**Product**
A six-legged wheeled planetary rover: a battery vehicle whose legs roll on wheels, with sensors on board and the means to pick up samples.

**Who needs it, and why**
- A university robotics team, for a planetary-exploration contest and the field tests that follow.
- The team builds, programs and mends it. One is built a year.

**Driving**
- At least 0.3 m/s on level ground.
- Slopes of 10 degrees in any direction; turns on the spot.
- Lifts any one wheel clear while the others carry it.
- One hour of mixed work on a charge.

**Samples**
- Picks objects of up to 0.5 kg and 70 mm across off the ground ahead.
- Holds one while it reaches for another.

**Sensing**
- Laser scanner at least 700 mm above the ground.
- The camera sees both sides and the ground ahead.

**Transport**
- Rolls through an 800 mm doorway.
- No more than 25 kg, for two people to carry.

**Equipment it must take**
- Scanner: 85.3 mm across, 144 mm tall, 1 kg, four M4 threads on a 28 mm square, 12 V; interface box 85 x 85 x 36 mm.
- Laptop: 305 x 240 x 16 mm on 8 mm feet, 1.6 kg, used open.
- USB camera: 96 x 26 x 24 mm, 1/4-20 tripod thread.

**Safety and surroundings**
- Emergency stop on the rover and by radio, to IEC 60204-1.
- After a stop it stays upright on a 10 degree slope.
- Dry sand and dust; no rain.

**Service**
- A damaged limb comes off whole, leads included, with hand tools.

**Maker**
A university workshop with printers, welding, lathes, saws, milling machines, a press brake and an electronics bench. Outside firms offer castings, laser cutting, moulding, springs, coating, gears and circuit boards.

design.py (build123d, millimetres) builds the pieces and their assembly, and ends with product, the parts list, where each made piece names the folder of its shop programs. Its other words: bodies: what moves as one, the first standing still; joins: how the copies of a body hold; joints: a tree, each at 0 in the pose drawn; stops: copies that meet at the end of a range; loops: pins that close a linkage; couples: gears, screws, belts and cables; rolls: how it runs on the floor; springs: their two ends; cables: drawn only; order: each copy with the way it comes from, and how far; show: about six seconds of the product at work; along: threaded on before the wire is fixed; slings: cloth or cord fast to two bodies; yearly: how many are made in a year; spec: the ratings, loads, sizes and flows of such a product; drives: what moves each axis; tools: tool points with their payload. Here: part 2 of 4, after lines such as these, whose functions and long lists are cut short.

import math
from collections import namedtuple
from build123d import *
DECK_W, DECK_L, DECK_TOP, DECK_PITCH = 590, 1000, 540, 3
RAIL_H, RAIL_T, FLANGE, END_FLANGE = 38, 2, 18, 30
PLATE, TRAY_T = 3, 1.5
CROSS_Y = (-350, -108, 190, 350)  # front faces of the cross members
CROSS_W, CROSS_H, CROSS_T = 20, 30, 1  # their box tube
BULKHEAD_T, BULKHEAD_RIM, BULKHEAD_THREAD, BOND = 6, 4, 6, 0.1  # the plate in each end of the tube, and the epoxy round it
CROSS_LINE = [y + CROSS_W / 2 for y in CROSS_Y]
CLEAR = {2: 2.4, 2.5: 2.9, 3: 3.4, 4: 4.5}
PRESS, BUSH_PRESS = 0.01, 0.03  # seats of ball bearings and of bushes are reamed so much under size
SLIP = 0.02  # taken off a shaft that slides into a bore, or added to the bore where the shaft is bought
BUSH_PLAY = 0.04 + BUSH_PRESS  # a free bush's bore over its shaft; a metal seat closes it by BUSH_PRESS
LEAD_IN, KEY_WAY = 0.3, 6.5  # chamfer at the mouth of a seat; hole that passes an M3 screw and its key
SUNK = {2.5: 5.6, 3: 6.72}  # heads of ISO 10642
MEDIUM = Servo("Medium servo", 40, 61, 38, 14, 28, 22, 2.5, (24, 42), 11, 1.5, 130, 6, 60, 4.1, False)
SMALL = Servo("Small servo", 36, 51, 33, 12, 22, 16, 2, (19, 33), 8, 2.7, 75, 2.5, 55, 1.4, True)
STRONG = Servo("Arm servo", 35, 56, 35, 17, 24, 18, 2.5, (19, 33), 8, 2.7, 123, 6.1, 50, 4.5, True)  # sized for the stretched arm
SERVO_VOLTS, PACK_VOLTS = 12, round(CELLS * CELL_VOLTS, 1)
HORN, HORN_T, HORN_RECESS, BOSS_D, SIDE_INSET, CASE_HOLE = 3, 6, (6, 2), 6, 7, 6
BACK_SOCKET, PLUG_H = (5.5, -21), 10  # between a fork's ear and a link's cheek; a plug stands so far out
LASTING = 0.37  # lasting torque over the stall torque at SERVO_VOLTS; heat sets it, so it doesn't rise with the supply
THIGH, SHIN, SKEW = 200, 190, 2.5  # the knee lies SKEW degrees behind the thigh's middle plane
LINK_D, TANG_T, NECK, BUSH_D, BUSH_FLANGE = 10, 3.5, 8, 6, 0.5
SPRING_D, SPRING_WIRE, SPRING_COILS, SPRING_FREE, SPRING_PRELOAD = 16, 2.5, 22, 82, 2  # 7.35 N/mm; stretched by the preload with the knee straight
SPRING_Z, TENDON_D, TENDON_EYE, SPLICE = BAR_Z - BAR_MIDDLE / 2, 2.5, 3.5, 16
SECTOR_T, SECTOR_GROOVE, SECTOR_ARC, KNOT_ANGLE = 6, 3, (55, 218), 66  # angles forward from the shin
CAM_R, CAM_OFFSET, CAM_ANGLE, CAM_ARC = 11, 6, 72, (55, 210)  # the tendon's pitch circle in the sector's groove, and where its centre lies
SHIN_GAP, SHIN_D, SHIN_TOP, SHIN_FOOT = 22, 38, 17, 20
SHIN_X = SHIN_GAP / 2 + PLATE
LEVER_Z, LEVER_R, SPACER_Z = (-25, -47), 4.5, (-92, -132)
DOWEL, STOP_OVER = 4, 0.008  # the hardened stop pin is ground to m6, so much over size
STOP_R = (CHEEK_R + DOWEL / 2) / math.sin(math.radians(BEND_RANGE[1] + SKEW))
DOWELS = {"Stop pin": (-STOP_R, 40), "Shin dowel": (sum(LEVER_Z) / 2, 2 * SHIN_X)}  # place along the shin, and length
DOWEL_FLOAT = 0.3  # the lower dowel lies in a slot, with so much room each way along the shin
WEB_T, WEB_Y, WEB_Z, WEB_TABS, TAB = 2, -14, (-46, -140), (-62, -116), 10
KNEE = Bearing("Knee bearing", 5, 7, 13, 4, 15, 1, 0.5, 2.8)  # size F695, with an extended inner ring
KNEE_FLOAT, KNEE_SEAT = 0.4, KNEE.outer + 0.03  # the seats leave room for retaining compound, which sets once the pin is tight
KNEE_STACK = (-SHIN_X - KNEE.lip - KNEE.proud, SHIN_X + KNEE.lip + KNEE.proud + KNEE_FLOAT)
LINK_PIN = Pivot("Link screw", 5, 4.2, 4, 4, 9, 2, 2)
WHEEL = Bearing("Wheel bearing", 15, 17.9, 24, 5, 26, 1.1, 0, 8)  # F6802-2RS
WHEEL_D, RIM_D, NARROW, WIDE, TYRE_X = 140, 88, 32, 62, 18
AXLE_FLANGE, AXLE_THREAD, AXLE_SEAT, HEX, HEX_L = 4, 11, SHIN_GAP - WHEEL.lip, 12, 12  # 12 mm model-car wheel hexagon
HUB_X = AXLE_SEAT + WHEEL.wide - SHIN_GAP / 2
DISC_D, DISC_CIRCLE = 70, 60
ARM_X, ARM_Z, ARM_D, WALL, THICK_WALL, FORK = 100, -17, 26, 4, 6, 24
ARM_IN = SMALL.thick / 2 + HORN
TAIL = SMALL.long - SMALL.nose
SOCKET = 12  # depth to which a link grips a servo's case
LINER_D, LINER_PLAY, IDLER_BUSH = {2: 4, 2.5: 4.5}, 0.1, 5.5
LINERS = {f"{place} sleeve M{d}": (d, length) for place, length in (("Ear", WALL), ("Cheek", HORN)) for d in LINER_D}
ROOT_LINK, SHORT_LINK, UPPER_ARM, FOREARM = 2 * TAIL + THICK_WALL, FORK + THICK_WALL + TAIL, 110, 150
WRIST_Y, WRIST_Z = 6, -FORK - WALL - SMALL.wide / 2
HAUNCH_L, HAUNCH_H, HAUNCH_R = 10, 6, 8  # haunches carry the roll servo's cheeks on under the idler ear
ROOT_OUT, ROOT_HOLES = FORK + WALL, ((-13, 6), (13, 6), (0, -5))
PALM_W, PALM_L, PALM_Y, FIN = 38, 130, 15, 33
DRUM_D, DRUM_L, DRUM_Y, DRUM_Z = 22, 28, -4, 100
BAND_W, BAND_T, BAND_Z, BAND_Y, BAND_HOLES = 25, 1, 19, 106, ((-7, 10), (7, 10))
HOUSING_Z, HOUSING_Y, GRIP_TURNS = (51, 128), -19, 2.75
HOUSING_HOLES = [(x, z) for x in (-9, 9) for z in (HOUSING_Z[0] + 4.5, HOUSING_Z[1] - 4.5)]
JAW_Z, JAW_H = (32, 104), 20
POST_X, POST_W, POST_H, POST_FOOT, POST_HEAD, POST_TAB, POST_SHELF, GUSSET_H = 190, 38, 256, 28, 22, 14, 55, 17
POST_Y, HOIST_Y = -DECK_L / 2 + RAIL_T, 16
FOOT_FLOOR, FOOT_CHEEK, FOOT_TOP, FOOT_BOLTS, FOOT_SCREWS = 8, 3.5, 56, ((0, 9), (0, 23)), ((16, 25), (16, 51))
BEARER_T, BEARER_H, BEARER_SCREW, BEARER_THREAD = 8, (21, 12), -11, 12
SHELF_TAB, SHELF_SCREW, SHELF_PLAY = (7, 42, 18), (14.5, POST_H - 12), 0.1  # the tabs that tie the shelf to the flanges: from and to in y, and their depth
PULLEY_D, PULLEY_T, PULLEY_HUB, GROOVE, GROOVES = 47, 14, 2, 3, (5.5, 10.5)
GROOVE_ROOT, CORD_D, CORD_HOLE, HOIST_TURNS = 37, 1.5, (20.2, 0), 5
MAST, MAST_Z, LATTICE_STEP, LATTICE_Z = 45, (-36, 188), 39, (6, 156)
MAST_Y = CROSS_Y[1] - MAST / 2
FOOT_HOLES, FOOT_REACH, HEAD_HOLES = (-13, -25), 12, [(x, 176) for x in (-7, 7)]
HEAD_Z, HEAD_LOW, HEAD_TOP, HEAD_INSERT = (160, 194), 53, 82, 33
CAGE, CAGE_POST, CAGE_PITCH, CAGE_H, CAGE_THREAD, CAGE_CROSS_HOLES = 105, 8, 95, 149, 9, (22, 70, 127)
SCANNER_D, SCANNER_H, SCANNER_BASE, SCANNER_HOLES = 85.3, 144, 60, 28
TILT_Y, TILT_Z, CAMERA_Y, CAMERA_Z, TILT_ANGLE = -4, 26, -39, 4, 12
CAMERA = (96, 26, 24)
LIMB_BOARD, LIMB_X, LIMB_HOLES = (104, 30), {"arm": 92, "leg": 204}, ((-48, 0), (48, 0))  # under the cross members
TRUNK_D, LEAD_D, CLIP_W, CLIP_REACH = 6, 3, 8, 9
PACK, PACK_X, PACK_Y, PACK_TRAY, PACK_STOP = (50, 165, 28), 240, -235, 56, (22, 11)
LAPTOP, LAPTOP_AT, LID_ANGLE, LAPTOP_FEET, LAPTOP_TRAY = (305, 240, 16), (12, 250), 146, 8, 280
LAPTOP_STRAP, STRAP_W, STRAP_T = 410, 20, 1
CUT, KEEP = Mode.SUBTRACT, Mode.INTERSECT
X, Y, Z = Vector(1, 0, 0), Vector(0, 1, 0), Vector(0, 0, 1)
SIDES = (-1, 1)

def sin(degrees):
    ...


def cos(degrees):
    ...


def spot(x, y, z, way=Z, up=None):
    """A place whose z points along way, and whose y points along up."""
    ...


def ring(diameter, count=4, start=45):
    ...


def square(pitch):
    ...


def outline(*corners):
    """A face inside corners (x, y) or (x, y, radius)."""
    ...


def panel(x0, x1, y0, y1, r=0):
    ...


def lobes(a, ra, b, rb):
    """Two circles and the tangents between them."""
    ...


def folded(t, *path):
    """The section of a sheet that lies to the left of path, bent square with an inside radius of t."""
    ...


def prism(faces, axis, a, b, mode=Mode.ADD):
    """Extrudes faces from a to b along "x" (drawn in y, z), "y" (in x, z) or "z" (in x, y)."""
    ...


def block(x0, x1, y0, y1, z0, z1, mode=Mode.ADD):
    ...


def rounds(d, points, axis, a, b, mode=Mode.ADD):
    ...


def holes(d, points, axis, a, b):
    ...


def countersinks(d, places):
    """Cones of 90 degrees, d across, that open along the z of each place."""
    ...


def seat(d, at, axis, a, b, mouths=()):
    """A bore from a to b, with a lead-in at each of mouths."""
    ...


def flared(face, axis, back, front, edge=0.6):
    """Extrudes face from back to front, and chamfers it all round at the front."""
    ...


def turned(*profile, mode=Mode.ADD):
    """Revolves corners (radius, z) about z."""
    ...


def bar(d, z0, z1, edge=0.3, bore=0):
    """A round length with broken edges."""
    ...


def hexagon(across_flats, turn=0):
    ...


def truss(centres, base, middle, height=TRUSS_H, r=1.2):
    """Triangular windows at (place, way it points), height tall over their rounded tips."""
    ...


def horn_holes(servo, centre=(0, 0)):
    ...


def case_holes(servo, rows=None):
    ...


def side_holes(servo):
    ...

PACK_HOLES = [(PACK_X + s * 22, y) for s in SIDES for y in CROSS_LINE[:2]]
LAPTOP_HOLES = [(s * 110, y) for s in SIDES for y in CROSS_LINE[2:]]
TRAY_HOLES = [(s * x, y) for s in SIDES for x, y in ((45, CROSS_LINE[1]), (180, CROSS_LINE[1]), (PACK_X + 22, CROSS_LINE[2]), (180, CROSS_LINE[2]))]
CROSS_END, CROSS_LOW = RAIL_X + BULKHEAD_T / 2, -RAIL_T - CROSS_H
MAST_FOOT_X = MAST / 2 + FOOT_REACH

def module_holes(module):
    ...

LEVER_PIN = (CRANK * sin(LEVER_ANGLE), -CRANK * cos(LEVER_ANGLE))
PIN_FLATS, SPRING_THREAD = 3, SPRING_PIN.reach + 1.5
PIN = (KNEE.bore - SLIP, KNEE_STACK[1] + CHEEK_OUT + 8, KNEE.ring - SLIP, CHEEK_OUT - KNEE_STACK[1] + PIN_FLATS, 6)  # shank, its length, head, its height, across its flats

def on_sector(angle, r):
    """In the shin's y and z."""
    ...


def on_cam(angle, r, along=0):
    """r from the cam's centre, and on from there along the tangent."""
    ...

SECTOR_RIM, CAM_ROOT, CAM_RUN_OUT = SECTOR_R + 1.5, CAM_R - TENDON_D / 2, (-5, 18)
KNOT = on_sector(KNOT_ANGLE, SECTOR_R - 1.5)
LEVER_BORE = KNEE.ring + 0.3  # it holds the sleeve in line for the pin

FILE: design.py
def lever_blade():
    """In y and z: the tendon's sector in front, the link's pin behind."""
    first, last = (on_sector(a, SECTOR_RIM) for a in SECTOR_ARC)
    r, foot = LEVER_R, LEVER_Z[1] - LEVER_R
    with BuildSketch() as sketch:
        add(Face(Wire([Edge.make_three_point_arc(first, on_sector(sum(SECTOR_ARC) / 2, SECTOR_RIM), last), Edge.make_line(last, first)])))
        add(outline(first, (-r, first[1], 3.2), (-r, foot, r), (r, foot, r), (r, LEVER_PIN[1] - 9, 3.2), (LEVER_PIN[0] + 5.5, LEVER_PIN[1] - 3.5, 5), last))
    return sketch.sketch


def lever_block():
    return lobes((0, LEVER_Z[0]), LEVER_R, (0, LEVER_Z[1]), LEVER_R)


def make_knee_lever():
    """Two dowels through it line the shin plates up; the upper one stands out and stops the knee against the cheeks.
    The floor of its groove is an eccentric cam: the tendon's arm shrinks from 17 to 7 as the knee folds."""
    (first, last), (start, end), far = CAM_ARC, CAM_RUN_OUT, 2 * SECTOR_RIM
    floor = Edge.make_three_point_arc(*[on_cam(angle, CAM_ROOT) for angle in (first, (first + last) / 2, last)])
    around = [on_cam(last, CAM_ROOT), on_cam(last, CAM_ROOT, end), on_cam(last, far, end), on_cam(last, far, -far), on_cam(first, far, far), on_cam(first, far, start),
              on_cam(first, CAM_ROOT, start), on_cam(first, CAM_ROOT)]
    groove = Face(Wire([floor, *[Edge.make_line(a, b) for a, b in zip(around, around[1:])]]))
    with BuildPart() as lever:
        prism(lever_blade(), "x", -SECTOR_T, 0)
        prism(lever_block(), "x", -SHIN_GAP / 2, SHIN_GAP / 2)
        prism(groove, "x", -(SECTOR_T + SECTOR_GROOVE) / 2, -(SECTOR_T - SECTOR_GROOVE) / 2, CUT)
        holes(SECTOR_GROOVE, [KNOT], "x", -SECTOR_T, 0)
        seat(LEVER_BORE, (0, 0), "x", -SECTOR_T, 0, [0])
        holes(LINK_PIN.thread, [LEVER_PIN], "x", -SECTOR_T, 0)
        holes(3, [(0, z) for z in LEVER_Z], "x", -SHIN_GAP / 2, SHIN_GAP / 2)
        holes(DOWEL - PRESS, [(0, z) for z, _ in DOWELS.values()], "x", -SHIN_GAP / 2, SHIN_GAP / 2)
    return lever.part


def make_knee_pin():
    """Its head passes through one cheek, and clamps the inner rings and the sleeve against the other."""
    d, length, head, high, flats = PIN
    with BuildPart() as pin:
        turned((0, high), (head / 2 - 0.3, high), (head / 2, high - 0.3), (head / 2, 0), (d / 2, 0), (d / 2, 0.6 - length), (d / 2 - 0.6, -length), (0, -length))
        for s in SIDES:
            block(-head, head, s * flats / 2, s * head, high - PIN_FLATS, high, CUT)
    return pin.part


SLEEVE_L = KNEE_STACK[1] - KNEE_STACK[0] - 2 * (KNEE.wide + 2 * KNEE.proud)


def make_knee_sleeve():
    with BuildPart() as sleeve:
        bar(KNEE.ring, 0, SLEEVE_L, 0.2, KNEE.bore + 0.1)
    return sleeve.part


def make_knee_spring(length):
    mean = SPRING_D - SPRING_WIRE
    with BuildPart() as spring:
        bar(SPRING_D, mean - 1.5, length - mean + 1.5, 0.2, mean - SPRING_WIRE)
        with Locations(*[spot(0, 0, z, Y) for z in (mean / 2, length - mean / 2)]):
            Torus(mean / 2 - 0.01, SPRING_WIRE / 2 - 0.02)
        rounds(SPRING_D + 1, [(0, 0)], "z", 0, length, KEEP)
    return spring.part


def dowel_slot():
    (z, _), r = DOWELS["Shin dowel"], (DOWEL + SLIP) / 2
    return lobes((0, z + DOWEL_FLOAT), r, (0, z - DOWEL_FLOAT), r)


def shin_plate(holds_servo):
    """The stop pin places it, and the dowel in its slot only sets its angle. Either face may lie outward, so each seat has two lead-ins."""
    faces = (0, PLATE)
    with BuildPart() as plate:
        prism(lobes((0, 0), SHIN_TOP, (0, -50), SHIN_D / 2), "z", *faces)
        prism(lobes((0, -50), SHIN_D / 2, (0, -SHIN), SHIN_FOOT), "z", *faces)
        windows = [panel(-9, 13, SPACER_Z[0] + 7, LEVER_Z[1] - 8, 4), panel(-9, 13, SPACER_Z[1] + 7, SPACER_Z[0] - 7, 4)]
        windows += [lobes((-9.5, -17), 3.5, (-9.5, -46), 4), lobes((9.5, -30), 3.5, (9.5, -46), 4)]
        if holds_servo:
            holes(CLEAR[2.5], [(x, -SHIN - y) for x, y in case_holes(MEDIUM)], "z", *faces)
            holes(MEDIUM.horn + 1, [(0, -SHIN)], "z", *faces)
        else:  # the servo's screws are reached through this window
            windows.append(panel(-13.6, 13.6, 20 - SHIN, SPACER_Z[1] - 8, 2.5))
            seat(WHEEL.outer - PRESS, (0, -SHIN), "z", *faces, faces)
        slots = [panel(WEB_Y - WEB_T / 2 - 0.15, WEB_Y + WEB_T / 2 + 0.15, z - TAB / 2 - 0.15, z + TAB / 2 + 0.15) for z in WEB_TABS]
        prism(windows + slots, "z", *faces, CUT)
        holes(CLEAR[3], [(0, z) for z in LEVER_Z + SPACER_Z], "z", *faces)
        holes(DOWEL + SLIP, [(0, -STOP_R)], "z", *faces)
        prism(dowel_slot(), "z", *faces, CUT)
        holes(LINK_PIN.head + 0.5, [LEVER_PIN], "z", *faces)
        seat(KNEE_SEAT, (0, 0), "z", *faces, faces)
    return plate.part


def make_inner_shin_plate():
    return shin_plate(True)


def make_outer_shin_plate():
    return shin_plate(False)


def make_shin_web():
    half = SHIN_GAP / 2 - 0.15
    with BuildPart() as web:
        prism(panel(-half, half, WEB_Z[1], WEB_Z[0], 1), "z", 0, WEB_T)
        prism([panel(-SHIN_X, SHIN_X, z - TAB / 2, z + TAB / 2, 0.5) for z in WEB_TABS], "z", 0, WEB_T)
        prism([lobes((0, z), 6, (0, z - 27), 6) for z in (WEB_Z[0] - 11, WEB_Z[1] + 38)], "z", 0, WEB_T, CUT)
    return web.part


SPACER_D = 6


def make_shin_spacer():
    with BuildPart() as spacer:
        bar(SPACER_D, 0, SHIN_GAP, bore=3)
    return spacer.part


AXLE_END, JOURNAL = AXLE_SEAT + WHEEL.wide + HEX_L, WHEEL.bore - SLIP
SPIGOT = (HORN_RECESS[0] - SLIP, HORN_RECESS[1] - 0.2)  # it centres the axle on the horn
AXLE = [(MEDIUM.horn / 2 - 0.3, 0), (MEDIUM.horn / 2, 0.3), (MEDIUM.horn / 2, AXLE_FLANGE), (8.5, AXLE_FLANGE), (8.5, AXLE_SEAT),
        (JOURNAL / 2, AXLE_SEAT), (JOURNAL / 2, AXLE_END - 1.5), (JOURNAL / 2 - 1.5, AXLE_END)]


def make_wheel_axle():
    with BuildPart() as axle:
        turned((0, -SPIGOT[1]), (SPIGOT[0] / 2 - LEAD_IN, -SPIGOT[1]), (SPIGOT[0] / 2, LEAD_IN - SPIGOT[1]), (SPIGOT[0] / 2, 0), *AXLE, (0, AXLE_END))
        prism(panel(-10, 10, -10, 10) - hexagon(HEX), "z", AXLE_END - HEX_L - 0.2, AXLE_END, CUT)
        holes(CLEAR[2.5], horn_holes(MEDIUM), "z", 0, AXLE_FLANGE)
        holes(4, [(0, 0)], "z", AXLE_END - AXLE_THREAD, AXLE_END)
    return axle.part


HUB_FLOOR = HUB_X + HEX_L + 0.3 + 4  # where the wheel's screw bears


def rim(width, with_disc):
    """Along z, counted from the shin's middle."""
    r, out = RIM_D / 2, TYRE_X + width
    with BuildPart() as wheel:
        turned((0, HUB_X), (WHEEL.ring / 2, HUB_X), (WHEEL.ring / 2, TYRE_X), (11, TYRE_X + 2), (11, out - 2.5), (r - 2, out - 2.5), (r - 2, TYRE_X + 2), (r, TYRE_X + 2),
               (r, out - 1.5), (r + 2, out - 1.5), (r + 2, out), (0, out))
        prism([Rot(0, 0, 60 * k) * panel(10, r - 1, -1, 1) for k in range(6)], "z", TYRE_X + 8, out - 2)
        if with_disc:
            rounds(7, ring(DISC_CIRCLE, 6, 0), "z", out - 10, out - 2)
            holes(1.8, ring(DISC_CIRCLE, 6, 0), "z", out - 7, out)
        prism(hexagon(HEX + 0.2), "z", HUB_X, HUB_FLOOR - 4, CUT)
        holes(CLEAR[4], [(0, 0)], "z", HUB_X, out)
        holes(10, [(0, 0)], "z", HUB_FLOOR, out)
    return wheel.part


def make_narrow_rim():
    return rim(NARROW, True)


def make_wide_rim():
    return rim(WIDE, False)


def make_hub_disc():
    with BuildPart() as disc:
        rounds(DISC_D, [(0, 0)], "z", 0, TRAY_T)
        holes(CLEAR[2], ring(DISC_CIRCLE, 6, 0), "z", 0, TRAY_T)
        holes(CLEAR[4], [(0, 0)], "z", 0, TRAY_T)  # passes the key of the wheel's screw
    return disc.part

def carcass(width, crown, shoulder):
    r, out = RIM_D / 2 + 0.05, TYRE_X + width
    turned((r, TYRE_X + 2), (r + 4, TYRE_X), (crown, TYRE_X, shoulder), (crown, out, shoulder), (r + 4, out), (r + 2.2, out - 1.5), (r, out - 1.5))


def make_narrow_tyre():
    r, out = WHEEL_D / 2, TYRE_X + NARROW
    rib = Solid.extrude(Plane.XZ.offset(-3.5) * outline((r - 14, TYRE_X + 0.5), (r, TYRE_X + 0.5, 11), (r, out - 0.5, 11), (r - 14, out - 0.5)), (0, -7, 0))
    with BuildPart() as tyre:
        carcass(NARROW, r - 3.5, 11)
        with PolarLocations(0, 32):
            add(rib)
    return tyre.part


def make_wide_tyre():
    r, middle = WHEEL_D / 2, TYRE_X + WIDE / 2
    rows = ((0, 0, 0, 0), (9.5, 0, 0, 7.5), (19, 0.4, 10, 0), (26.5, 3.5, 42, 7.5))  # off the middle, drop, lean, stagger
    knob = Solid.make_box(6, 6, 5, Plane((-6, -3, -2.5)))
    with BuildPart() as tyre:
        carcass(WIDE, r - 4, 13)
        add([Rot(0, 0, 15 * k + stagger) * Pos(r - drop, 0, middle + s * z) * Rot(0, -s * lean, 0) * knob
             for k in range(24) for z, drop, lean, stagger in rows for s in (SIDES if z else (1,))])
    return tyre.part


# ---------------------------------------------------------------- arms
# A link's own frame lies on its joint's axis, x; the link reaches toward -z.
ARM_OUT = ARM_IN + WALL
GRIP = TAIL - SMALL.rows[1]  # a socket's screws, from its floor


def span(servo):
    """From a servo's middle to the inner and the outer face of a fork's ear."""
    return servo.thick / 2 + HORN, servo.thick / 2 + HORN + WALL


def fork(servo, length, throat=FORK):
    """Two ears that reach to -length: one is screwed to the horn, the other's bush turns on a shoulder screw."""
    half, (inner, outer) = ARM_D / 2, span(servo)
    for s in SIDES:
        flared(outline((-half, half, half), (half, half, half), (half, -length), (-half, -length)), "x", s * outer, s * inner)
    holes(LINER_D[servo.thread] + LINER_PLAY, horn_holes(servo), "x", inner, outer)
    holes(5, [(0, 0)], "x", inner, outer)
    seat(IDLER_BUSH - BUSH_PRESS, (0, 0), "x", -outer, -inner, [-outer])
    prism([outline((s * (inner + 1), 3.5 - throat), (s * (inner + 1), -throat), (s * (inner - 2.5), -throat)) for s in SIDES], "y", -half, half)


def socket(servo, axis, floor, way):
    """Two cheeks, square to axis, that stand on floor and grip a servo's case."""
    top, half, (outer, _) = floor + way * SOCKET, ARM_D / 2, span(servo)
    for s in SIDES:
        flared(outline((-half, floor - way), (half, floor - way), (half, top, 4), (-half, top, 4)), axis, s * outer, s * (servo.thick / 2 + 0.1))
    holes(LINER_D[servo.thread] + LINER_PLAY, [(s * servo.across, floor + way * GRIP) for s in SIDES], axis, -outer, outer)


ROOT_THROAT = ROOT_OUT - THICK_WALL


def make_root_fork():
    _, outer = span(STRONG)
    with BuildPart() as link:
        fork(STRONG, ROOT_OUT, ROOT_THROAT)
        block(-outer, outer, -ARM_D / 2, ARM_D / 2, -ROOT_OUT, -ROOT_THROAT)
        holes(CLEAR[3], ROOT_HOLES, "z", -ROOT_OUT, -ROOT_THROAT)
        countersinks(SUNK[3], [Pos(x, y, -ROOT_THROAT) for x, y in ROOT_HOLES])
    return link.part


def make_cross_coupler():
    half, _ = span(STRONG)
    with BuildPart() as link:
        prism(panel(-half, half, -half, half), "z", -TAIL - THICK_WALL, -TAIL)
        socket(STRONG, "x", -TAIL, 1)
        socket(STRONG, "y", -TAIL - THICK_WALL, -1)
    return link.part


def make_short_link():
    floor, (inner, outer) = TAIL - SHORT_LINK, span(STRONG)
    half = [(outer, -ARM_D / 2), (outer, ARM_D / 2), (ARM_D / 2, inner)]
    with BuildPart() as link:
        fork(STRONG, -floor)
        prism(outline(*half, *[(-x, y) for x, y in half[:0:-1]], *[(-x, -y) for x, y in half[1:]], (ARM_D / 2, -inner)), "z", floor, -FORK)
        socket(STRONG, "y", floor, -1)
    return link.part


def long_link(length, servo):
    """Its fork fits an arm servo; its far end grips servo."""
    floor, half, (inner, outer), (end, _) = TAIL - length, ARM_D / 2, span(STRONG), span(servo)
    waist = [(outer, -FORK), (outer, -FORK - 12), (end, floor + 6), (end, floor)]
    top, low = -FORK - 5, floor + 5
    count = int((top - low) // 16)
    rows = [(top + low) / 2 + 15 * (k - (count - 1) / 2) for k in range(count)]
    with BuildPart() as link:
        fork(STRONG, FORK)
        prism(outline(*waist, *[(-x, z) for x, z in waist[::-1]]), "y", -half, half)
        prism(outline((inner, top, 5), (end - WALL, low, 5), (WALL - end, low, 5), (-inner, top, 5)), "y", -half, half, CUT)
        socket(servo, "x", floor, -1)
        prism([outline((-4, z), (0, z + 4), (4, z), (0, z - 4)) for z in rows], "x", -outer, outer, CUT)
        holes(CLEAR[2], [(s * 8, z + dz) for z in rows for s in SIDES for dz in (-3.75, 3.75)], "x", -outer, outer)
    return link.part


def make_upper_arm():
    return long_link(UPPER_ARM, STRONG)


def make_forearm():
    return long_link(FOREARM, SMALL)


def make_wrist_fork():
    """The roll servo lies across it, under its wall."""
    under, front, back = -FORK - WALL, WRIST_Y - ARM_IN, WRIST_Y + ARM_IN
    edge, low = SOCKET - TAIL, WRIST_Z - ARM_D / 2
    toe = edge + HAUNCH_L
    with BuildPart() as link:
        fork(SMALL, FORK + WALL)
        prism(outline((ARM_OUT, -ARM_D / 2), (ARM_OUT, ARM_D / 2), (toe, back), (-TAIL, back), (-TAIL, front), (toe, front), (toe, -ARM_D / 2)), "z", under, -FORK)
        cheek = outline((-TAIL, under + 1), (toe, under + 1), (toe, under), (edge, under - HAUNCH_H, HAUNCH_R), (edge, low, 4), (-TAIL, low, 4))
        flared(cheek, "y", front, front + HORN - 0.1)
        flared(cheek, "y", back, back - HORN + 0.1)
        holes(LINER_D[SMALL.thread] + LINER_PLAY, [(-SMALL.rows[1], WRIST_Z + s * SMALL.across) for s in SIDES], "y", front, back)
    return link.part


# The gripper's frame lies on the roll horn: z along the palm, y toward the loop.
PALM_FACE = PALM_Y + RAIL_T
BAND_OUT = DRUM_Z + DRUM_D / 2


def make_palm():
    half = PALM_W / 2
    with BuildPart() as palm:
        prism(folded(RAIL_T, (-12, 0), (PALM_FACE, 0), (PALM_FACE, PALM_L), (PALM_FACE + FIN, PALM_L)), "x", -half, half)
        prism([outline((s * half, PALM_FACE + 8), (s * 3, PALM_FACE + FIN), (s * half, PALM_FACE + FIN)) for s in SIDES], "z", PALM_L, PALM_L + RAIL_T, CUT)
        holes(CLEAR[2], horn_holes(SMALL), "z", 0, RAIL_T)
        prism(panel(-BAND_W / 2 - 1.5, BAND_W / 2 + 1.5, BAND_OUT - 2, BAND_OUT + 6, 1), "y", PALM_Y, PALM_FACE, CUT)
        holes(CLEAR[3], BAND_HOLES, "y", PALM_Y, PALM_FACE)
        holes(CLEAR[3], HOUSING_HOLES, "y", PALM_Y, PALM_FACE)
    return palm.part


def make_drum_housing():
    inner = DRUM_L / 2
    screws = [(DRUM_Y + a, DRUM_Z + b) for a, b in case_holes(SMALL)]
    with BuildPart() as housing:
        prism(panel(-PALM_W / 2, inner + HORN, *HOUSING_Z, 3), "y", HOUSING_Y, PALM_Y)
        prism(panel(3 - PALM_W / 2, inner, HOUSING_Z[0] + 9, HOUSING_Z[1] - 9, 1), "y", HOUSING_Y, PALM_Y, CUT)
        holes(DRUM_D + 1.5, [(DRUM_Y, DRUM_Z)], "x", inner, inner + HORN)
        holes(CLEAR[2], screws, "x", inner, inner + HORN)
        holes(5, screws, "x", -PALM_W / 2, 0)
        holes(2.4, HOUSING_HOLES, "y", PALM_Y - 10, PALM_Y)
    return housing.part


DRUM_FLOOR, DRUM_THREAD = 4, 9


def make_band_drum():
    with BuildPart() as drum:
        bar(DRUM_D, 0, DRUM_L)
        holes(CLEAR[2], horn_holes(SMALL), "z", 0, DRUM_L)
        holes(4.2, horn_holes(SMALL), "z", DRUM_FLOOR, DRUM_L)
        holes(2.5, [(0, DRUM_L / 2)], "y", -DRUM_D / 2, DRUM_THREAD - DRUM_D / 2)
    return drum.part


def make_jaw_block():
    """The loop pulls the object against its hollow face."""
    half = PALM_W / 2 - 2
    side = [(half, 0), *[c for y in (4, 11) for c in ((half, y), (half - 1.5, y + 1), (half - 1.5, y + 3), (half, y + 4))], (half, JAW_H, 2)]
    with BuildPart() as jaw:
        prism(outline(*side, *[(-c[0], *c[1:]) for c in side[::-1]]), "z", *JAW_Z)
        prism(outline((JAW_H, JAW_Z[0] + 8), (JAW_H - 4, sum(JAW_Z) / 2, 60), (JAW_H, JAW_Z[1] - 8)), "x", -half, half, CUT)
        holes(CLEAR[3], HOUSING_HOLES[::2], "y", 0, JAW_H)
        holes(6.5, HOUSING_HOLES[::2], "y", 3, JAW_H)
    return jaw.part


def make_band():
    """From the palm round the loop, through the palm's slot and onto the drum. Stiff belting, set in this shape: it springs open as the drum pays out."""
    r, t = (BAND_OUT - BAND_Z - BAND_T) / 2, BAND_T
    top, low = BAND_Y + r, DRUM_Y - DRUM_D / 2
    inner = [(PALM_FACE, 5), (PALM_FACE, BAND_Z + t, 3 + t), (top, BAND_Z + t, r - 1), (top, BAND_OUT, r - 1), (low, BAND_OUT, DRUM_D / 2), (low, DRUM_Z - 5)]
    outer = [(PALM_FACE + t, 5), (PALM_FACE + t, BAND_Z, 3), (top + t, BAND_Z, r - 1 + t), (top + t, BAND_OUT + t, r - 1 + t), (low - t, BAND_OUT + t, DRUM_D / 2 + t), (low - t, DRUM_Z - 5)]
    with BuildPart() as band:
        prism(outline(*inner, *outer[::-1]), "x", -BAND_W / 2, BAND_W / 2)
        holes(CLEAR[3], BAND_HOLES, "y", PALM_FACE, PALM_FACE + t)
        holes(CLEAR[2.5], [(0, DRUM_Z)], "y", low - t, low + 1)
    return band.part


# ---------------------------------------------------------------- hoists
HOIST_HOLES = [(x, HOIST_Y - y) for y, x in side_holes(SMALL)]


def make_hoist_post():
    """A channel, open to the rear. Its web spreads into two gussets on the deck; its shelf carries the servo. Its front face is y = 0."""
    half, t, shoulder = POST_W / 2, RAIL_T, POST_H - 2 * RAIL_T - 1
    inside, neck, (near, far, deep) = half - t - SHELF_PLAY, half - 3 * t - 0.5, SHELF_TAB
    gusset = [(half + POST_TAB, 0), (half + POST_TAB, t), (half, GUSSET_H), (neck, GUSSET_H), (neck, GUSSET_H + t)]
    with BuildPart() as post:
        prism(folded(t, (-half, POST_FOOT), (-half, 0), (half, 0), (half, POST_FOOT)), "z", GUSSET_H + t, shoulder)  # the flanges end over the gussets
        prism(outline((POST_FOOT, FOOT_TOP), (POST_HEAD, shoulder), (POST_FOOT, shoulder)), "x", -half, half, CUT)
        prism(outline(*gusset, *[(-x, z) for x, z in gusset[::-1]]), "y", 0, t)
        prism(folded(t, (POST_SHELF, POST_H), (0, POST_H), (0, shoulder)), "x", -neck, neck)
        prism(folded(t, (inside, POST_H - deep), (inside, POST_H), (-inside, POST_H), (-inside, POST_H - deep)), "y", near, far)
        prism(outline((POST_HEAD + 1, POST_H - deep), (far, POST_H - deep), (far, POST_H - deep / 2)), "x", -inside, inside, CUT)
        holes(CLEAR[3], [SHELF_SCREW], "x", -half, half)
        holes(CLEAR[2.5], FOOT_SCREWS, "x", -half, half)
        countersinks(SUNK[2.5], [spot(s * half, *p, X * s) for s in SIDES for p in FOOT_SCREWS])
        holes(CLEAR[2], HOIST_HOLES, "z", POST_H - t, POST_H)
    return post.part


def foot_side():
    """In y and z; it stands behind the post's bends."""
    (front, rear), middle = (2 * RAIL_T, POST_FOOT), FOOT_SCREWS[0][0]
    return outline((front, 0), (rear, 0), (rear, GUSSET_H + RAIL_T), (middle + 4.5, FOOT_TOP, 4), (middle - 4.5, FOOT_TOP, 4), (front, GUSSET_H + RAIL_T))


def make_post_foot():
    half = POST_W / 2 - RAIL_T
    with BuildPart() as foot:
        prism(foot_side(), "x", -half, half)
        block(FOOT_CHEEK - half, half - FOOT_CHEEK, 0, POST_FOOT, FOOT_FLOOR, FOOT_TOP, CUT)
        holes(CLEAR[4], FOOT_BOLTS, "z", 0, FOOT_FLOOR)
        holes(2.5, FOOT_SCREWS, "x", -half, half)
    return foot.part


BEARER_TOP, BEARER_END = -RAIL_T - PLATE, CROSS_Y[0] - POST_Y


def make_post_bearer():
    """Takes the post's moment, 31 N m when the hoist stalls on a full pack, which would twist the open rail. It is drawn flat, x along the deck and y upward."""
    top, (deep, slim), nose = BEARER_TOP, BEARER_H, 2 * RAIL_T
    with BuildPart() as bearer:
        prism(outline((nose, top), (BEARER_END, top), (BEARER_END, top - slim), (POST_FOOT, top - deep), (nose, top - deep, 6)), "z", 0, BEARER_T)
        holes(4, [(y, BEARER_T / 2) for _, y in FOOT_BOLTS], "y", top - BEARER_THREAD - 2, top)
        holes(4, [(BEARER_SCREW, BEARER_T / 2)], "x", BEARER_END - BEARER_THREAD, BEARER_END)
    return bearer.part


PULLEY_DISH = ((36, 1.5), (22, 2))  # across and deep


def make_pulley():
    """The cord lies in the inner groove; its end passes out through the rims and is knotted."""
    r = PULLEY_D / 2
    grooves = [c for z in GROOVES for c in ((r, z - GROOVE / 2), (GROOVE_ROOT / 2, z - GROOVE / 2), (GROOVE_ROOT / 2, z + GROOVE / 2), (r, z + GROOVE / 2))]
    with BuildPart() as pulley:
        turned((0, 0), (SMALL.horn / 2, 0), (SMALL.horn / 2, PULLEY_HUB), (r, PULLEY_HUB), *grooves, (r, PULLEY_T - 0.5), (r - 0.5, PULLEY_T), (0, PULLEY_T))
        for across, deep in PULLEY_DISH:
            holes(across, [(0, 0)], "z", PULLEY_T - deep, PULLEY_T)
        holes(6, [(0, 0)], "z", 0, PULLEY_T)
        holes(CLEAR[2], [*horn_holes(SMALL), CORD_HOLE], "z", 0, PULLEY_T)
    return pulley.part


# ---------------------------------------------------------------- mast and head
MAST_FOOT_HOLES = [(y, sum(FOOT_HOLES) / 2) for y in (-12, 12)]


def lattice(with_foot):
    """The windows of one face of the mast, across it and in z."""
    half, r, (low, top) = MAST / 2 - 5, 2.2, LATTICE_Z
    windows = []
    for k in range(5):
        z, way, reach = low - 3 + k * LATTICE_STEP, (-1) ** k, LATTICE_STEP - 4
        corners = [(-way * half, max(z - reach, low)), (way * half, min(max(z, low), top)), (-way * half, min(z + reach, top))]
        windows.append(outline(*[(*c, r) for c in corners]))
    if with_foot:
        windows += [outline((s * half, s * 14 - 15, r), (s * (6 - half), s * 14 - 15, r), (s * half, -s * 9 - 15, r)) for s in SIDES]
    return windows


def make_mast():
    half = MAST / 2
    with BuildPart() as mast:
        prism(panel(-half, half, -half, half) - panel(RAIL_T - half, half - RAIL_T, RAIL_T - half, half - RAIL_T), "z", *MAST_Z)
        prism(lattice(True), "y", -half, half, CUT)
        prism(lattice(False), "x", -half, half, CUT)
        holes(CLEAR[3], MAST_FOOT_HOLES, "x", -half, half)
        holes(CLEAR[3], HEAD_HOLES, "y", -half, half)
    return mast.part


def make_mast_bearer():
    """Runs from the mast's side, x = 0, to both cross members, which would twist under the mast alone. It fits either way up"""
    middle, front, tab = sum(FOOT_HOLES) / 2, CROSS_Y[0] + CROSS_W - MAST_Y, FOOT_REACH + 7
    with BuildPart() as bearer:
        prism(folded(RAIL_T, (tab, MAST / 2), (0, MAST / 2), (0, front), (tab, front)), "z", -12.5, 12.5)
        prism(truss([(-34 - 20 * k, (-1) ** k) for k in range(8)], 28, 0, 16), "x", 0, RAIL_T, CUT)
        holes(CLEAR[3], [(y, 0) for y, _ in MAST_FOOT_HOLES], "x", 0, RAIL_T)
        holes(CLEAR[3], [(FOOT_REACH, z - middle) for z in FOOT_HOLES], "y", front, MAST / 2)
    return bearer.part


HEAD_SEAT = MAST / 2 + 3.5  # where the head's screws bear


def make_mast_head():
    low, top = HEAD_Z
    with BuildPart() as head:
        loft([Pos(0, 0, z) * panel(-w / 2, w / 2, -w / 2, w / 2) for z, w in ((low, HEAD_LOW), (top - 3, HEAD_TOP), (top, HEAD_TOP))], ruled=True)
        seat = MAST / 2 + 0.2
        block(-seat, seat, -seat, seat, low, MAST_Z[1], CUT)
        prism(panel(3 - seat, seat - 3, 3 - seat, seat - 3, 2), "z", MAST_Z[1], top, CUT)
        holes(CLEAR[3], HEAD_HOLES, "y", -HEAD_TOP / 2, HEAD_TOP / 2)
        for s in SIDES:
            holes(6.5, HEAD_HOLES, "y", *sorted((s * HEAD_SEAT, s * HEAD_TOP / 2)))
        holes(4, square(2 * HEAD_INSERT), "z", top - 7, top)
    return head.part


def make_cage_floor():
    with BuildPart() as plate:
        prism(panel(-CAGE / 2, CAGE / 2, -CAGE / 2, CAGE / 2, 4), "z", 0, PLATE)
        holes(CLEAR[3], square(CAGE_PITCH) + square(2 * HEAD_INSERT), "z", 0, PLATE)
        holes(CLEAR[4], square(SCANNER_HOLES), "z", 0, PLATE)
        holes(20, [(0, 0)], "z", 0, PLATE)
        window = outline((17, -8, 3), (37, -18, 4), (37, 18, 4), (17, 8, 3))  # under the scanner
        prism([Rot(0, 0, turn) * window for turn in range(0, 360, 90)], "z", 0, PLATE, CUT)
    return plate.part


def make_cage_roof():
    h = CAGE / 2
    arm = [(h, h - 9, 4), (h, h, 4), (h - 9, h, 4), (0, h - 14, 60)]
    with BuildPart() as plate:
        prism(outline(*[(x * cos(a) - y * sin(a), x * sin(a) + y * cos(a), r) for a in range(0, 360, 90) for x, y, r in arm]), "z", 0, PLATE)
        holes(CLEAR[3], square(CAGE_PITCH), "z", 0, PLATE)
        holes(CLEAR[2], [(x, -y) for x, y in case_holes(SMALL)], "z", 0, PLATE)
        holes(BOSS_D + 0.3, [(0, 0)], "z", 0, PLATE)
    return plate.part


def make_cage_post():
    with BuildPart() as post:
        block(-CAGE_POST / 2, CAGE_POST / 2, -CAGE_POST / 2, CAGE_POST / 2, 0, CAGE_H)
        holes(3, [(0, 0)], "z", 0, CAGE_THREAD)
        holes(3, [(0, 0)], "z", CAGE_H - CAGE_THREAD, CAGE_H)
        holes(2.5, [(0, z) for z in CAGE_CROSS_HOLES], "y", -CAGE_POST / 2, CAGE_POST / 2)
    return post.part


TILT_HOLES = [(TILT_Y - b, TILT_Z + a) for a, b in case_holes(SMALL)]


def make_pan_bracket():
    wall = -SMALL.thick / 2 - RAIL_T
    with BuildPart() as bracket:
        prism(folded(RAIL_T, (wall, TILT_Z + 13), (wall, 0), (11, 0)), "y", -11, TILT_Y + TAIL)
        prism(outline((11, 11), (11, TILT_Y + TAIL), (-5, TILT_Y + TAIL)), "z", 0, RAIL_T, CUT)
        holes(CLEAR[2], horn_holes(SMALL), "z", 0, RAIL_T)
        holes(CLEAR[2], TILT_HOLES, "x", wall, wall + RAIL_T)
        holes(BOSS_D + 0.3, [(TILT_Y, TILT_Z)], "x", wall, wall + RAIL_T)
    return bracket.part


def make_camera_bracket():
    out, rear, front = ARM_IN + RAIL_T, CAMERA_Y + 12, CAMERA_Y - 11
    with BuildPart() as bracket:
        prism(folded(RAIL_T, (out, -11), (out, CAMERA_Z), (-11, CAMERA_Z)), "y", front, rear)
        prism(outline((rear, -11), (11, -11, 11), (11, 11, 11), (-12, 11, 6), (rear + RAIL_T, CAMERA_Z - 5), (rear, CAMERA_Z - 5)), "x", ARM_IN, out)
        holes(CLEAR[2], horn_holes(SMALL), "x", ARM_IN, out)
        holes(6.6, [(0, CAMERA_Y)], "z", CAMERA_Z - RAIL_T, CAMERA_Z)  # 1/4-20 tripod screw
    return bracket.part


# ---------------------------------------------------------------- bought units
def socket_at(servo):
    return -sum(servo.rows) / 2


def back_holes(servo):
    return case_holes(servo, servo.rows[servo.back:])


def make_servo_case(servo):
    """The output is z, the horn on top; the case lies toward -y. Motor, spur train, output bearing, encoder and driver are inside it."""
    w, h, tail = servo.wide / 2, servo.thick / 2, servo.nose - servo.long
    side = [(w, tail + 2), (w, servo.nose - 5), (w - 5, servo.nose), (5 - w, servo.nose), (-w, servo.nose - 5), (-w, tail + 2), (2 - w, tail), (w - 2, tail)]
    keyed = ((-5, -4), (5, -4), (5, 2.5), (3.5, 4), (-5, 4))  # sockets of the bus: Micro-Fit 3.0, three poles of 8.5 A
    corners = [(s * (w - 3.5), y) for s in SIDES for y in (servo.nose - 6.5, tail + 3.5)]
    notches = [panel(s * (w - 1.2), s * w, tail + y - 2, tail + y + 2) for s in SIDES for y in range(12, servo.long - 12, 11)]
    with BuildPart() as case:
        prism(outline(*side), "z", -h, h)
        for z in (-h + 10.5, h - 11):  # seams of the three-part case
            prism(panel(-w, w, tail, servo.nose) - outline(*[(x - math.copysign(0.5, x), y - math.copysign(0.5, y)) for x, y in side]), "z", z, z + 0.5, CUT)
        rounds(BOSS_D, [(0, 0)], "z", -h - servo.boss, -h)
        holes(3, [(0, 0)], "z", -h - servo.boss, -h + 5)
        holes(servo.horn - 1.8, [(0, 0)], "z", h + HORN - HORN_T - 0.1, h)
        for s in SIDES:
            holes(servo.thread, case_holes(servo) if s > 0 else back_holes(servo), "z", *sorted((s * h, s * (h - CASE_HOLE))))
            holes(servo.thread, side_holes(servo), "x", *sorted((s * w, s * (w - CASE_HOLE))))
            if servo.back:
                prism(outline(*[(s * BACK_SOCKET[0] + b, BACK_SOCKET[1] + a) for a, b in keyed]), "z", -h, 4 - h, CUT)
            else:
                prism(outline(*[(socket_at(servo) + a, b) for a, b in keyed]), "x", *sorted((s * w, s * (w - 4))), CUT)
            prism(notches, "z", *sorted((s * h, s * (h - 2))), CUT)
        holes(4.2, corners, "z", -h, 1.5 - h)  # the screws that close the case
        rounds(3.4, corners, "z", 0.3 - h, 1.5 - h)
    return case.part


def make_servo_horn(servo):
    face = servo.thick / 2 + HORN
    with BuildPart() as horn:
        rounds(servo.horn, [(0, 0)], "z", face - HORN + 0.3, face)
        rounds(servo.horn - 2, [(0, 0)], "z", face - HORN_T, face)
        holes(servo.thread, horn_holes(servo), "z", face - HORN_T, face)
        holes(HORN_RECESS[0], [(0, 0)], "z", face - HORN_RECESS[1], face)
    return horn.part


def make_outer_ring(bearing):
    with BuildPart() as race:
        r = bearing.outer / 2
        flange = [(bearing.flange / 2, 0), (bearing.flange / 2, bearing.lip)] if bearing.lip else []
        turned((bearing.ring / 2 + 0.1, 0), *flange, (r, bearing.lip), (r, bearing.wide), (bearing.ring / 2 + 0.1, bearing.wide))
    return race.part


def make_inner_ring(bearing):
    with BuildPart() as race:
        rounds(bearing.ring, [(0, 0)], "z", -bearing.proud, bearing.wide + bearing.proud)
        holes(bearing.bore, [(0, 0)], "z", -bearing.proud, bearing.wide + bearing.proud)
    return race.part


def make_bush():
    r = (LINK_PIN.d - SLIP + BUSH_PLAY) / 2
    with BuildPart() as bush:
        turned((r, 0), (LINK_D / 2, 0), (LINK_D / 2, BUSH_FLANGE), (BUSH_D / 2, BUSH_FLANGE), (BUSH_D / 2, BUSH_FLANGE + TANG_T), (r, BUSH_FLANGE + TANG_T))
    return bush.part


def make_shoulder_screw(pin):
    r, tip = (pin.d - SLIP) / 2, -pin.long - pin.reach
    with BuildPart() as screw:
        turned((0, pin.high), (pin.head / 2, pin.high), (pin.head / 2, 0), (r, 0), (r, -pin.long), (pin.thread / 2, -pin.long), (pin.thread / 2, tip), (0, tip))
        prism(hexagon(pin.d / 2), "z", 0.3, pin.high, CUT)
    return screw.part


def make_round(d, length, edge, bore=0):
    """A dowel, a plain bush or a spacer."""
    with BuildPart() as piece:
        bar(d, 0, length, edge, bore)
    return piece.part


def make_liner(name):
    d, length = LINERS[name]
    return make_round(LINER_D[d], length, 0.1, d + LINER_PLAY)


def make_tendon_eye():
    """The spliced end of a tendon; the spring's wire passes through it along x, at the origin."""
    centre = (SPRING_WIRE + TENDON_D) / 2 - TENDON_EYE
    with BuildPart() as eye:
        with Locations(spot(0, 0, centre, X)):
            Torus(TENDON_EYE, TENDON_D / 2)
        bar(TENDON_D + 1, -SPLICE, centre - TENDON_EYE + 0.5, 0.5)
    return eye.part


def make_clip(d):
    """A P-clip on z = 0, round leads that run along y."""
    r = d / 2 + 0.1
    with BuildPart() as clip:
        rounds(2 * r + 2, [(CLIP_REACH, r + 1)], "y", -CLIP_W / 2, CLIP_W / 2)
        block(-4, CLIP_REACH - 1, -CLIP_W / 2, CLIP_W / 2, 0, 2)
        holes(2 * r, [(CLIP_REACH, r + 1)], "y", -CLIP_W / 2, CLIP_W / 2)
        holes(CLEAR[3], [(0, 0)], "z", 0, 2)
    return clip.part


JOINER = (28, 10, 7)  # a Micro-Fit plug in its socket
TIES = {"Thigh tie": (13.6, 4), "Shin tie": (6.4, 6.2), "Post tie": (16, CAGE_POST), "Joiner tie": (CROSS_H + JOINER[2], CROSS_W)}  # what each is drawn round


def make_lead_joiner():
    with BuildPart() as joiner:
        prism(panel(-JOINER[1] / 2, JOINER[1] / 2, 0, JOINER[2], 0.5), "x", -JOINER[0] / 2, JOINER[0] / 2)
    return joiner.part


def make_tie(wide, high):
    with BuildPart() as tie:
        prism(panel(-1, wide + 1, -high / 2 - 1, high / 2 + 1, 1) - panel(0, wide, -high / 2, high / 2), "z", -1.25, 1.25)
        block(wide + 0.5, wide + 4, -2, 2, -2.2, 2.2)
    return tie.part


def make_screw(kind, d, length):
    r = d / 2
    head, key = {"Cap": ({2: 3.8, 2.5: 4.5, 3: 5.5, 4: 7}.get(d), d), "Button": ({2.5: 4.7, 3: 5.7, 6.35: 11.1}.get(d), 0.55 * d),
                 "Sunk": (SUNK.get(d), 0), "Tapping": ({2.2: 4.2, 2.9: 5.5}.get(d), 0.83 * d)}[kind]
    h = head / 2
    top = {"Cap": [(h - 0.1 * d, key), (h, 0.9 * key), (h, 0), (r, 0)], "Button": [(0.4 * h, key), (0.9 * h, 0.4 * key), (h, 0.15 * key), (h, 0), (r, 0)],
           "Sunk": [(h, 0), (r, r - h)], "Tapping": [(0.66 * h, key), (h, 0.58 * key), (h, 0), (r, 0)]}[kind]
    tip = [(r, 0.8 * d - length), (0.2 * r, -length)] if kind == "Tapping" else [(r, -length)]
    with BuildPart() as screw:
        turned((0, key), *top, *tip, (0, -length))
        prism(hexagon(0.6 * d), "z", key - 0.4 * d, key, CUT)
    return screw.part


def make_nut(d, across_flats, high, collar=0):
    with BuildPart() as nut:
        prism(hexagon(across_flats), "z", 0, high)
        if collar:
            rounds(across_flats - 0.5, [(0, 0)], "z", high, high + collar)
        holes(d, [(0, 0)], "z", 0, high + collar)
    return nut.part


def make_tapped_bush(d, z0, z1):
    with BuildPart() as bush:
        rounds(d, [(0, 0)], "z", z0, z1)
        holes(3, [(0, 0)], "z", z0, z1)
    return bush.part


def make_washer():
    with BuildPart() as washer:
        rounds(9, [(0, 0)], "z", 0, 0.8)
        holes(4.3, [(0, 0)], "z", 0, 0.8)
    return washer.part


def make_scanner_base():
    with BuildPart() as base:
        bar(SCANNER_D, 0, SCANNER_BASE - 0.8, 0.6)
        rounds(30, [(0, 0)], "z", SCANNER_BASE - 1, SCANNER_BASE + 10)
        holes(4, square(SCANNER_HOLES), "z", 0, 9)
    return base.part


def make_scanner_head():
    r = SCANNER_D / 2
    with BuildPart() as head:
        turned((15.1, SCANNER_BASE), (r - 0.6, SCANNER_BASE), (r, SCANNER_BASE + 0.6), (r, SCANNER_H - 7, 3), (r - 7, SCANNER_H - 7), (r - 8, SCANNER_H - 5), (r - 20, SCANNER_H, 20),
               (0, SCANNER_H), (0, SCANNER_BASE + 10.1), (15.1, SCANNER_BASE + 10.1))
        prism(outline((-r, SCANNER_BASE + 30), (6 - r, SCANNER_BASE + 36), (6 - r, SCANNER_H), (-r, SCANNER_H)), "x", -r, r, CUT)  # the flat over its electronics
        prism(panel(-24, 24, SCANNER_BASE + 10, SCANNER_H - 14, 8), "y", r - 8, r, CUT)  # lens window
    return head.part


def make_camera():
    w, d, h = CAMERA
    with BuildPart() as camera:
        prism(outline((-w / 2 + 12, 0, 8), (w / 2 - 12, 0, 8), (w / 2, h - 5, 2), (w / 2 - 6, h - 2, 6), (6 - w / 2, h - 2, 6), (-w / 2, h - 5, 2)), "y", -d / 2, d / 2)
        prism(panel(-w / 2, w / 2, -d / 2, d / 2, 9), "z", 0, h, KEEP)
        prism(panel(-13, 13, -8, 10, 2), "z", h - 2, h + 4)
        prism(outline((-30, 3, 4), (30, 3, 4), (38, h - 7, 2), (-38, h - 7, 2)), "y", -d / 2, 0.8 - d / 2, CUT)
        holes(11, [(0, 10)], "y", -d / 2, 3 - d / 2)
        holes(6.35, [(0, 0)], "z", 0, 6)
    return camera.part

def make_laptop():
    """The hinge lies along x at y = 0, the keyboard toward +y; the lid leans far back."""
    w, d, h = LAPTOP
    lid = Pos(0, 4, LAPTOP_FEET + h - 1) * Rot(LID_ANGLE, 0, 0)
    with BuildPart() as laptop:
        prism(panel(-w / 2, w / 2, 0, d, 8), "z", LAPTOP_FEET, LAPTOP_FEET + h)
        rounds(14, [(s * (w / 2 - 16), y) for s in SIDES for y in (20, d - 34)], "z", 0, LAPTOP_FEET)
        prism([panel(-138, 138, 26, 136, 3), panel(-48, 48, 172, 228, 3)], "z", LAPTOP_FEET + h - 1, LAPTOP_FEET + h, CUT)
        prism([panel(x - 8, x + 8, y - 8, y + 8) for x in range(-126, 127, 21) for y in range(39, 124, 21)], "z", LAPTOP_FEET + h - 1, LAPTOP_FEET + h)
        prism([panel(y, y + 13, LAPTOP_FEET + 5, LAPTOP_FEET + 11) for y in (30, 52, 74)], "x", w / 2 - 9, w / 2, CUT)  # USB and Ethernet sockets
        extrude(lid * panel(-w / 2, w / 2, 0, d - 22, 8), -7)
        extrude(lid * Pos(0, 0, -3) * (panel(-w / 2, w / 2, 12, d) - panel(0.5 - w / 2, w / 2 - 0.5, 0, d - 22.5, 7.5)), -0.6, mode=CUT)  # seam between cover and bezel
        rounds(12, [(6.5, LAPTOP_FEET + h + 1)], "x", 30 - w / 2, w / 2 - 30)  # hinge barrel
        extrude(lid * Pos(0, 0, -7) * panel(12 - w / 2, w / 2 - 12, 22, d - 36), 0.6, mode=CUT)
    return laptop.part


def make_pack():
    w, d, h = PACK
    with BuildPart() as pack:
        prism(panel(-w / 2, w / 2, 0, h, 3), "y", -d / 2, d / 2)
    return pack.part


def make_strap(width, height):
    """A hook-and-loop strap round a tray and what lies on it."""
    with BuildPart() as strap:
        prism(panel(-width / 2 - STRAP_T, width / 2 + STRAP_T, -TRAY_T - STRAP_T, height + STRAP_T, STRAP_T) - panel(-width / 2, width / 2, -TRAY_T, height), "y", -STRAP_W / 2, STRAP_W / 2)
    return strap.part


def make_module(module):
    w, d, h = module.size
    with BuildPart() as box:
        prism(panel(-w / 2, w / 2, -d / 2, d / 2, 3), "z", 0, h - 2)
        prism(panel(2 - w / 2, w / 2 - 2, 2 - d / 2, d / 2 - 2, 3), "z", h - 2, h)
        prism(panel(-w / 2, w / 2, -d / 2, d / 2) - panel(0.5 - w / 2, w / 2 - 0.5, 0.5 - d / 2, d / 2 - 0.5, 2.5), "z", h - 3.5, h - 3, CUT)  # seam of the lid
        if module.step:
            prism(panel(6 - w / 2, w / 2 - 6, -d / 5, d / 5, 2), "z", h, h + module.step)
        for s in SIDES:  # sockets
            prism([panel(y - 6, y + 6, 4, 10) for y in (-d / 4, d / 4)], module.sockets, *sorted((s * w / 2, s * (w / 2 - 6))), CUT)
        holes(3, module_holes(module), "z", 0, 7)
    return box.part


def make_stop_button():
    with BuildPart() as button:
        turned((0, -30), (7.5, -30), (7.5, -12), (8, -12), (8, 0), (11, 0), (11, 8), (7, 8), (7, 15), (16, 16), (16, 23, 4), (0, 25))
    return button.part


def make_master_switch():
    with BuildPart() as switch:
        block(-8, 8, -14, 14, -TRAY_T - 20, -TRAY_T)
        turned((0, -TRAY_T), (6, -TRAY_T), (6, 8), (2, 8), (3, 24, 2), (0, 24))
    return switch.part


# ---------------------------------------------------------------- where each copy lies, and how it gets there
PLACES, BODIES, JOINS, ORDER, SCREWS = {}, {"deck": []}, [], [], {}
JOINTS, DRIVES, LOOPS, CABLES, WHEELS, TOOLS, SLINGS, SPRINGS, COUPLES, STOPS = ([] for _ in range(10))
DECK = Pos(0, 0, DECK_TOP) * Rot(DECK_PITCH, 0, 0)


def point(place, x=0, y=0, z=0):
    return [round(v, 4) for v in (place * Pos(x, y, z)).position]


def heading(place, way):
    return [round(v, 7) for v in (place * Pos(way)).position - place.position]


def copy_of(piece, place, body):
    PLACES.setdefault(piece, []).append(place)
    name = f"{piece}-{len(PLACES[piece])}"
    BODIES.setdefault(body, []).append(name)
    return name


class Group:
    """Steps of assembly. way is where a copy comes from, in its own frame."""

    def __init__(self, name=None, frame=DECK):
        self.name, self.frame, self.steps = name, frame, []

    def step(self, names, place, way, travel, then=None):
        """then: a second move, on from the end of the first."""
        moves = {"path": [heading(place, way * travel), heading(place, then)]} if then else {"from": heading(place, way), "travel": travel}
        self.steps.append({"put": names, **(moves if self.steps else {})})

    def put(self, piece, place, body, way=Z, travel=40, then=None):
        name = copy_of(piece, place, body)
        self.step([name], place, way, travel, then)
        return name

    def several(self, piece, face, points, body, way=Z, travel=12):
        names = [copy_of(piece, face * Pos(*p), body) for p in points]
        self.step(names, face, way, travel)
        return names

    def wind(self, piece, place, body, how):
        name = copy_of(piece, place, body)
        self.steps.append({"put": [name], "in_place": how})
        return name

    def screws(self, kind, d, length, face, points, body, travel=0):
        piece = f"{kind} screw {'ST' if kind == 'Tapping' else 'M'}{d}x{length}"
        SCREWS[piece] = (kind, d, length)
        self.several(piece, face, points, body, Z, max(travel, length + 2))

    def bolts(self, kind, length, face, points, grip, body="deck", travel=6, then=None):
        """M3 screws through sheet too thin to tap, with a lock nut behind each."""
        self.screws(kind, 3, length, face, points, body, travel)
        self.step([copy_of("Lock nut M3", face * spot(*p, -grip, -Z), body) for p in points], face, -Z, travel, then)

    def tie(self, piece, place, body, *held):
        name = self.wind(piece, place, body, "wound")
        JOINS.extend([name, other, "tie"] for other in held)

    def servo(self, servo, place, case_body, horn_body, way=Z, travel=40, horn=None):
        pair = [copy_of(servo.name, place, case_body), copy_of(servo.name + " horn", place if horn is None else horn, horn_body)]
        self.step(pair, place, way, travel)
        return pair

    def bearing(self, bearing, place, holder, outer_body, inner_body, how="press"):
        pair = [copy_of(bearing.name + " outer ring", place, outer_body), copy_of(bearing.name + " inner ring", place, inner_body)]
        self.step(pair, place, -Z, 10)
        JOINS.append([pair[0], holder, how])

    def add(self, group, way, travel=60, then=None):
        """Brings a group that was built aside; way lies in that group's frame."""
        ORDER.append({"group": group.name, "steps": group.steps})
        self.step(["@" + group.name], group.frame, way, travel, then)


def hinge(name, on, moves, place, axis, limits=None, now=0):
    JOINTS.append({"name": name, "type": "hinge", "on": on, "moves": moves, "at": point(place), "axis": heading(place, axis)})
    if limits:
        JOINTS[-1]["range"] = [round(v - now, 1) for v in limits]


def driven(name, on, moves, place, axis, limits, now, servo, pair):
    hinge(name, on, moves, place, axis, limits, now)
    share = PACK_VOLTS / SERVO_VOLTS
    DRIVES.append({"joint": name, "by": pair if pair[0] in BODIES[on] else pair[::-1],
                   "rated": round(servo.stall * LASTING, 1), "peak": round(servo.stall * share, 1), "speed": round(servo.rpm * 6 * share)})


def cable(d, finish, *stops):
    """stops: (body, frame, x, y, z); the cable runs smoothly through them."""
    points = [Vector(point(*stop[1:])) for stop in stops]
    legs = [(b - a).normalized() for a, b in zip(points, points[1:])]
    ways = [(a + b).normalized() for a, b in zip(legs[:1] + legs, legs + legs[-1:])]
    CABLES.append({"d": d, "finish": finish, "through": [[stop[0], [round(v, 2) for v in p], [round(v, 3) for v in way]] for stop, p, way in zip(stops, points, ways)]})


def on(body, frame, *points):
    return [(body, frame, *p) for p in points]


def plug(body, place, servo, side, reach=PLUG_H):
    """The two last stops of a lead that ends in a servo's socket."""
    if servo.back:
        return on(body, place, *[(side * BACK_SOCKET[0], BACK_SOCKET[1], -servo.thick / 2 - z) for z in (reach, -3)])
    return on(body, place, *[(side * (servo.wide / 2 + x), socket_at(servo), 0) for x in (reach, -3)])


def horn_face(place, servo, above):
    return place * Pos(0, 0, servo.thick / 2 + HORN + above)


def case_face(place, servo, side, above):
    return place * Rot(0, 90 - 90 * side, 0) * Pos(0, 0, servo.thick / 2 + above)


MAIN, SERVO_AT, FRAMES = Group(), {}, {}
THIGH_TIE, SHIN_TIE = (26.9, 14, -158), (SHIN_X, 16.1, -70)  # they hold the wheel's lead above and below the knee
LIMBS = {"arm": (0, LIMB_X["arm"]), "front": (0, LIMB_X["leg"]), "middle": (2, LIMB_X["leg"]), "rear": (3, LIMB_X["leg"])}  # each board's cross member, and place
NEAR, FAR = (LIMB_X["arm"] + x for x, _ in LIMB_HOLES)
TRUNK_CLIPS = {"arm": (1, NEAR, 1), "front": (1, FAR, -1), "rear": (2, FAR, -1)}  # cross member, screw, and the side of it on which the trunk lies
JOINER_X = 10  # where the head's lead is plugged together, on the first cross member
TOP, UNDER = DECK, DECK * spot(0, 0, -RAIL_H, -Z)


def flipped(z, sx, sy):
    """Puts a flat plate, drawn for the rear left, at height z in any corner."""
    return DECK * spot(0, 0, z + PLATE * (sx != sy), Z * sx * sy, Y * sy)


def under_member(k, x, outward, below=0):
    """A frame under a cross member: z points down, and x to the side outward."""
    return DECK * spot(x, CROSS_LINE[k], CROSS_LOW - below, -Z, Y * -outward)


def build_cross_member(k):
    y, line = CROSS_Y[k], CROSS_LINE[k]
    member = Group(f"cross member at {y}")
    tube = member.put("Cross member", DECK * Pos(0, y, 0), "deck")
    top = {abs(x) for x, at in PACK_HOLES + LAPTOP_HOLES + TRAY_HOLES if at == line}
    under = [x + dx for at, x in LIMBS.values() if at == k for dx, _ in LIMB_HOLES] + [x for at, x, _ in TRUNK_CLIPS.values() if at == k]
    faces = [(DECK * Pos(0, line, -RAIL_T), [(x, 0) for x in sorted(top)]), (under_member(k, 0, 1), [(x, 0) for x in under])]
    if k < 2:  # the faces toward the mast's bearers
        faces.append((DECK * spot(0, y + CROSS_W * (1 - k), 0, Y * (1 - 2 * k)), [(MAST_FOOT_X, z) for z in FOOT_HOLES]))
    for face, points in faces:
        nuts = member.several("Rivet nut M3", face, [(s * a, b) for a, b in points for s in SIDES], "deck")
        JOINS.extend([nut, tube, "crimp"] for nut in nuts)
    for s in SIDES:
        end = DECK * spot(s * (CROSS_END - BULKHEAD_T), line, CROSS_LOW + CROSS_H / 2, X * s)
        JOINS.append([member.put("Bulkhead", end, "deck", Z, 15), tube, "glue"])
    return member
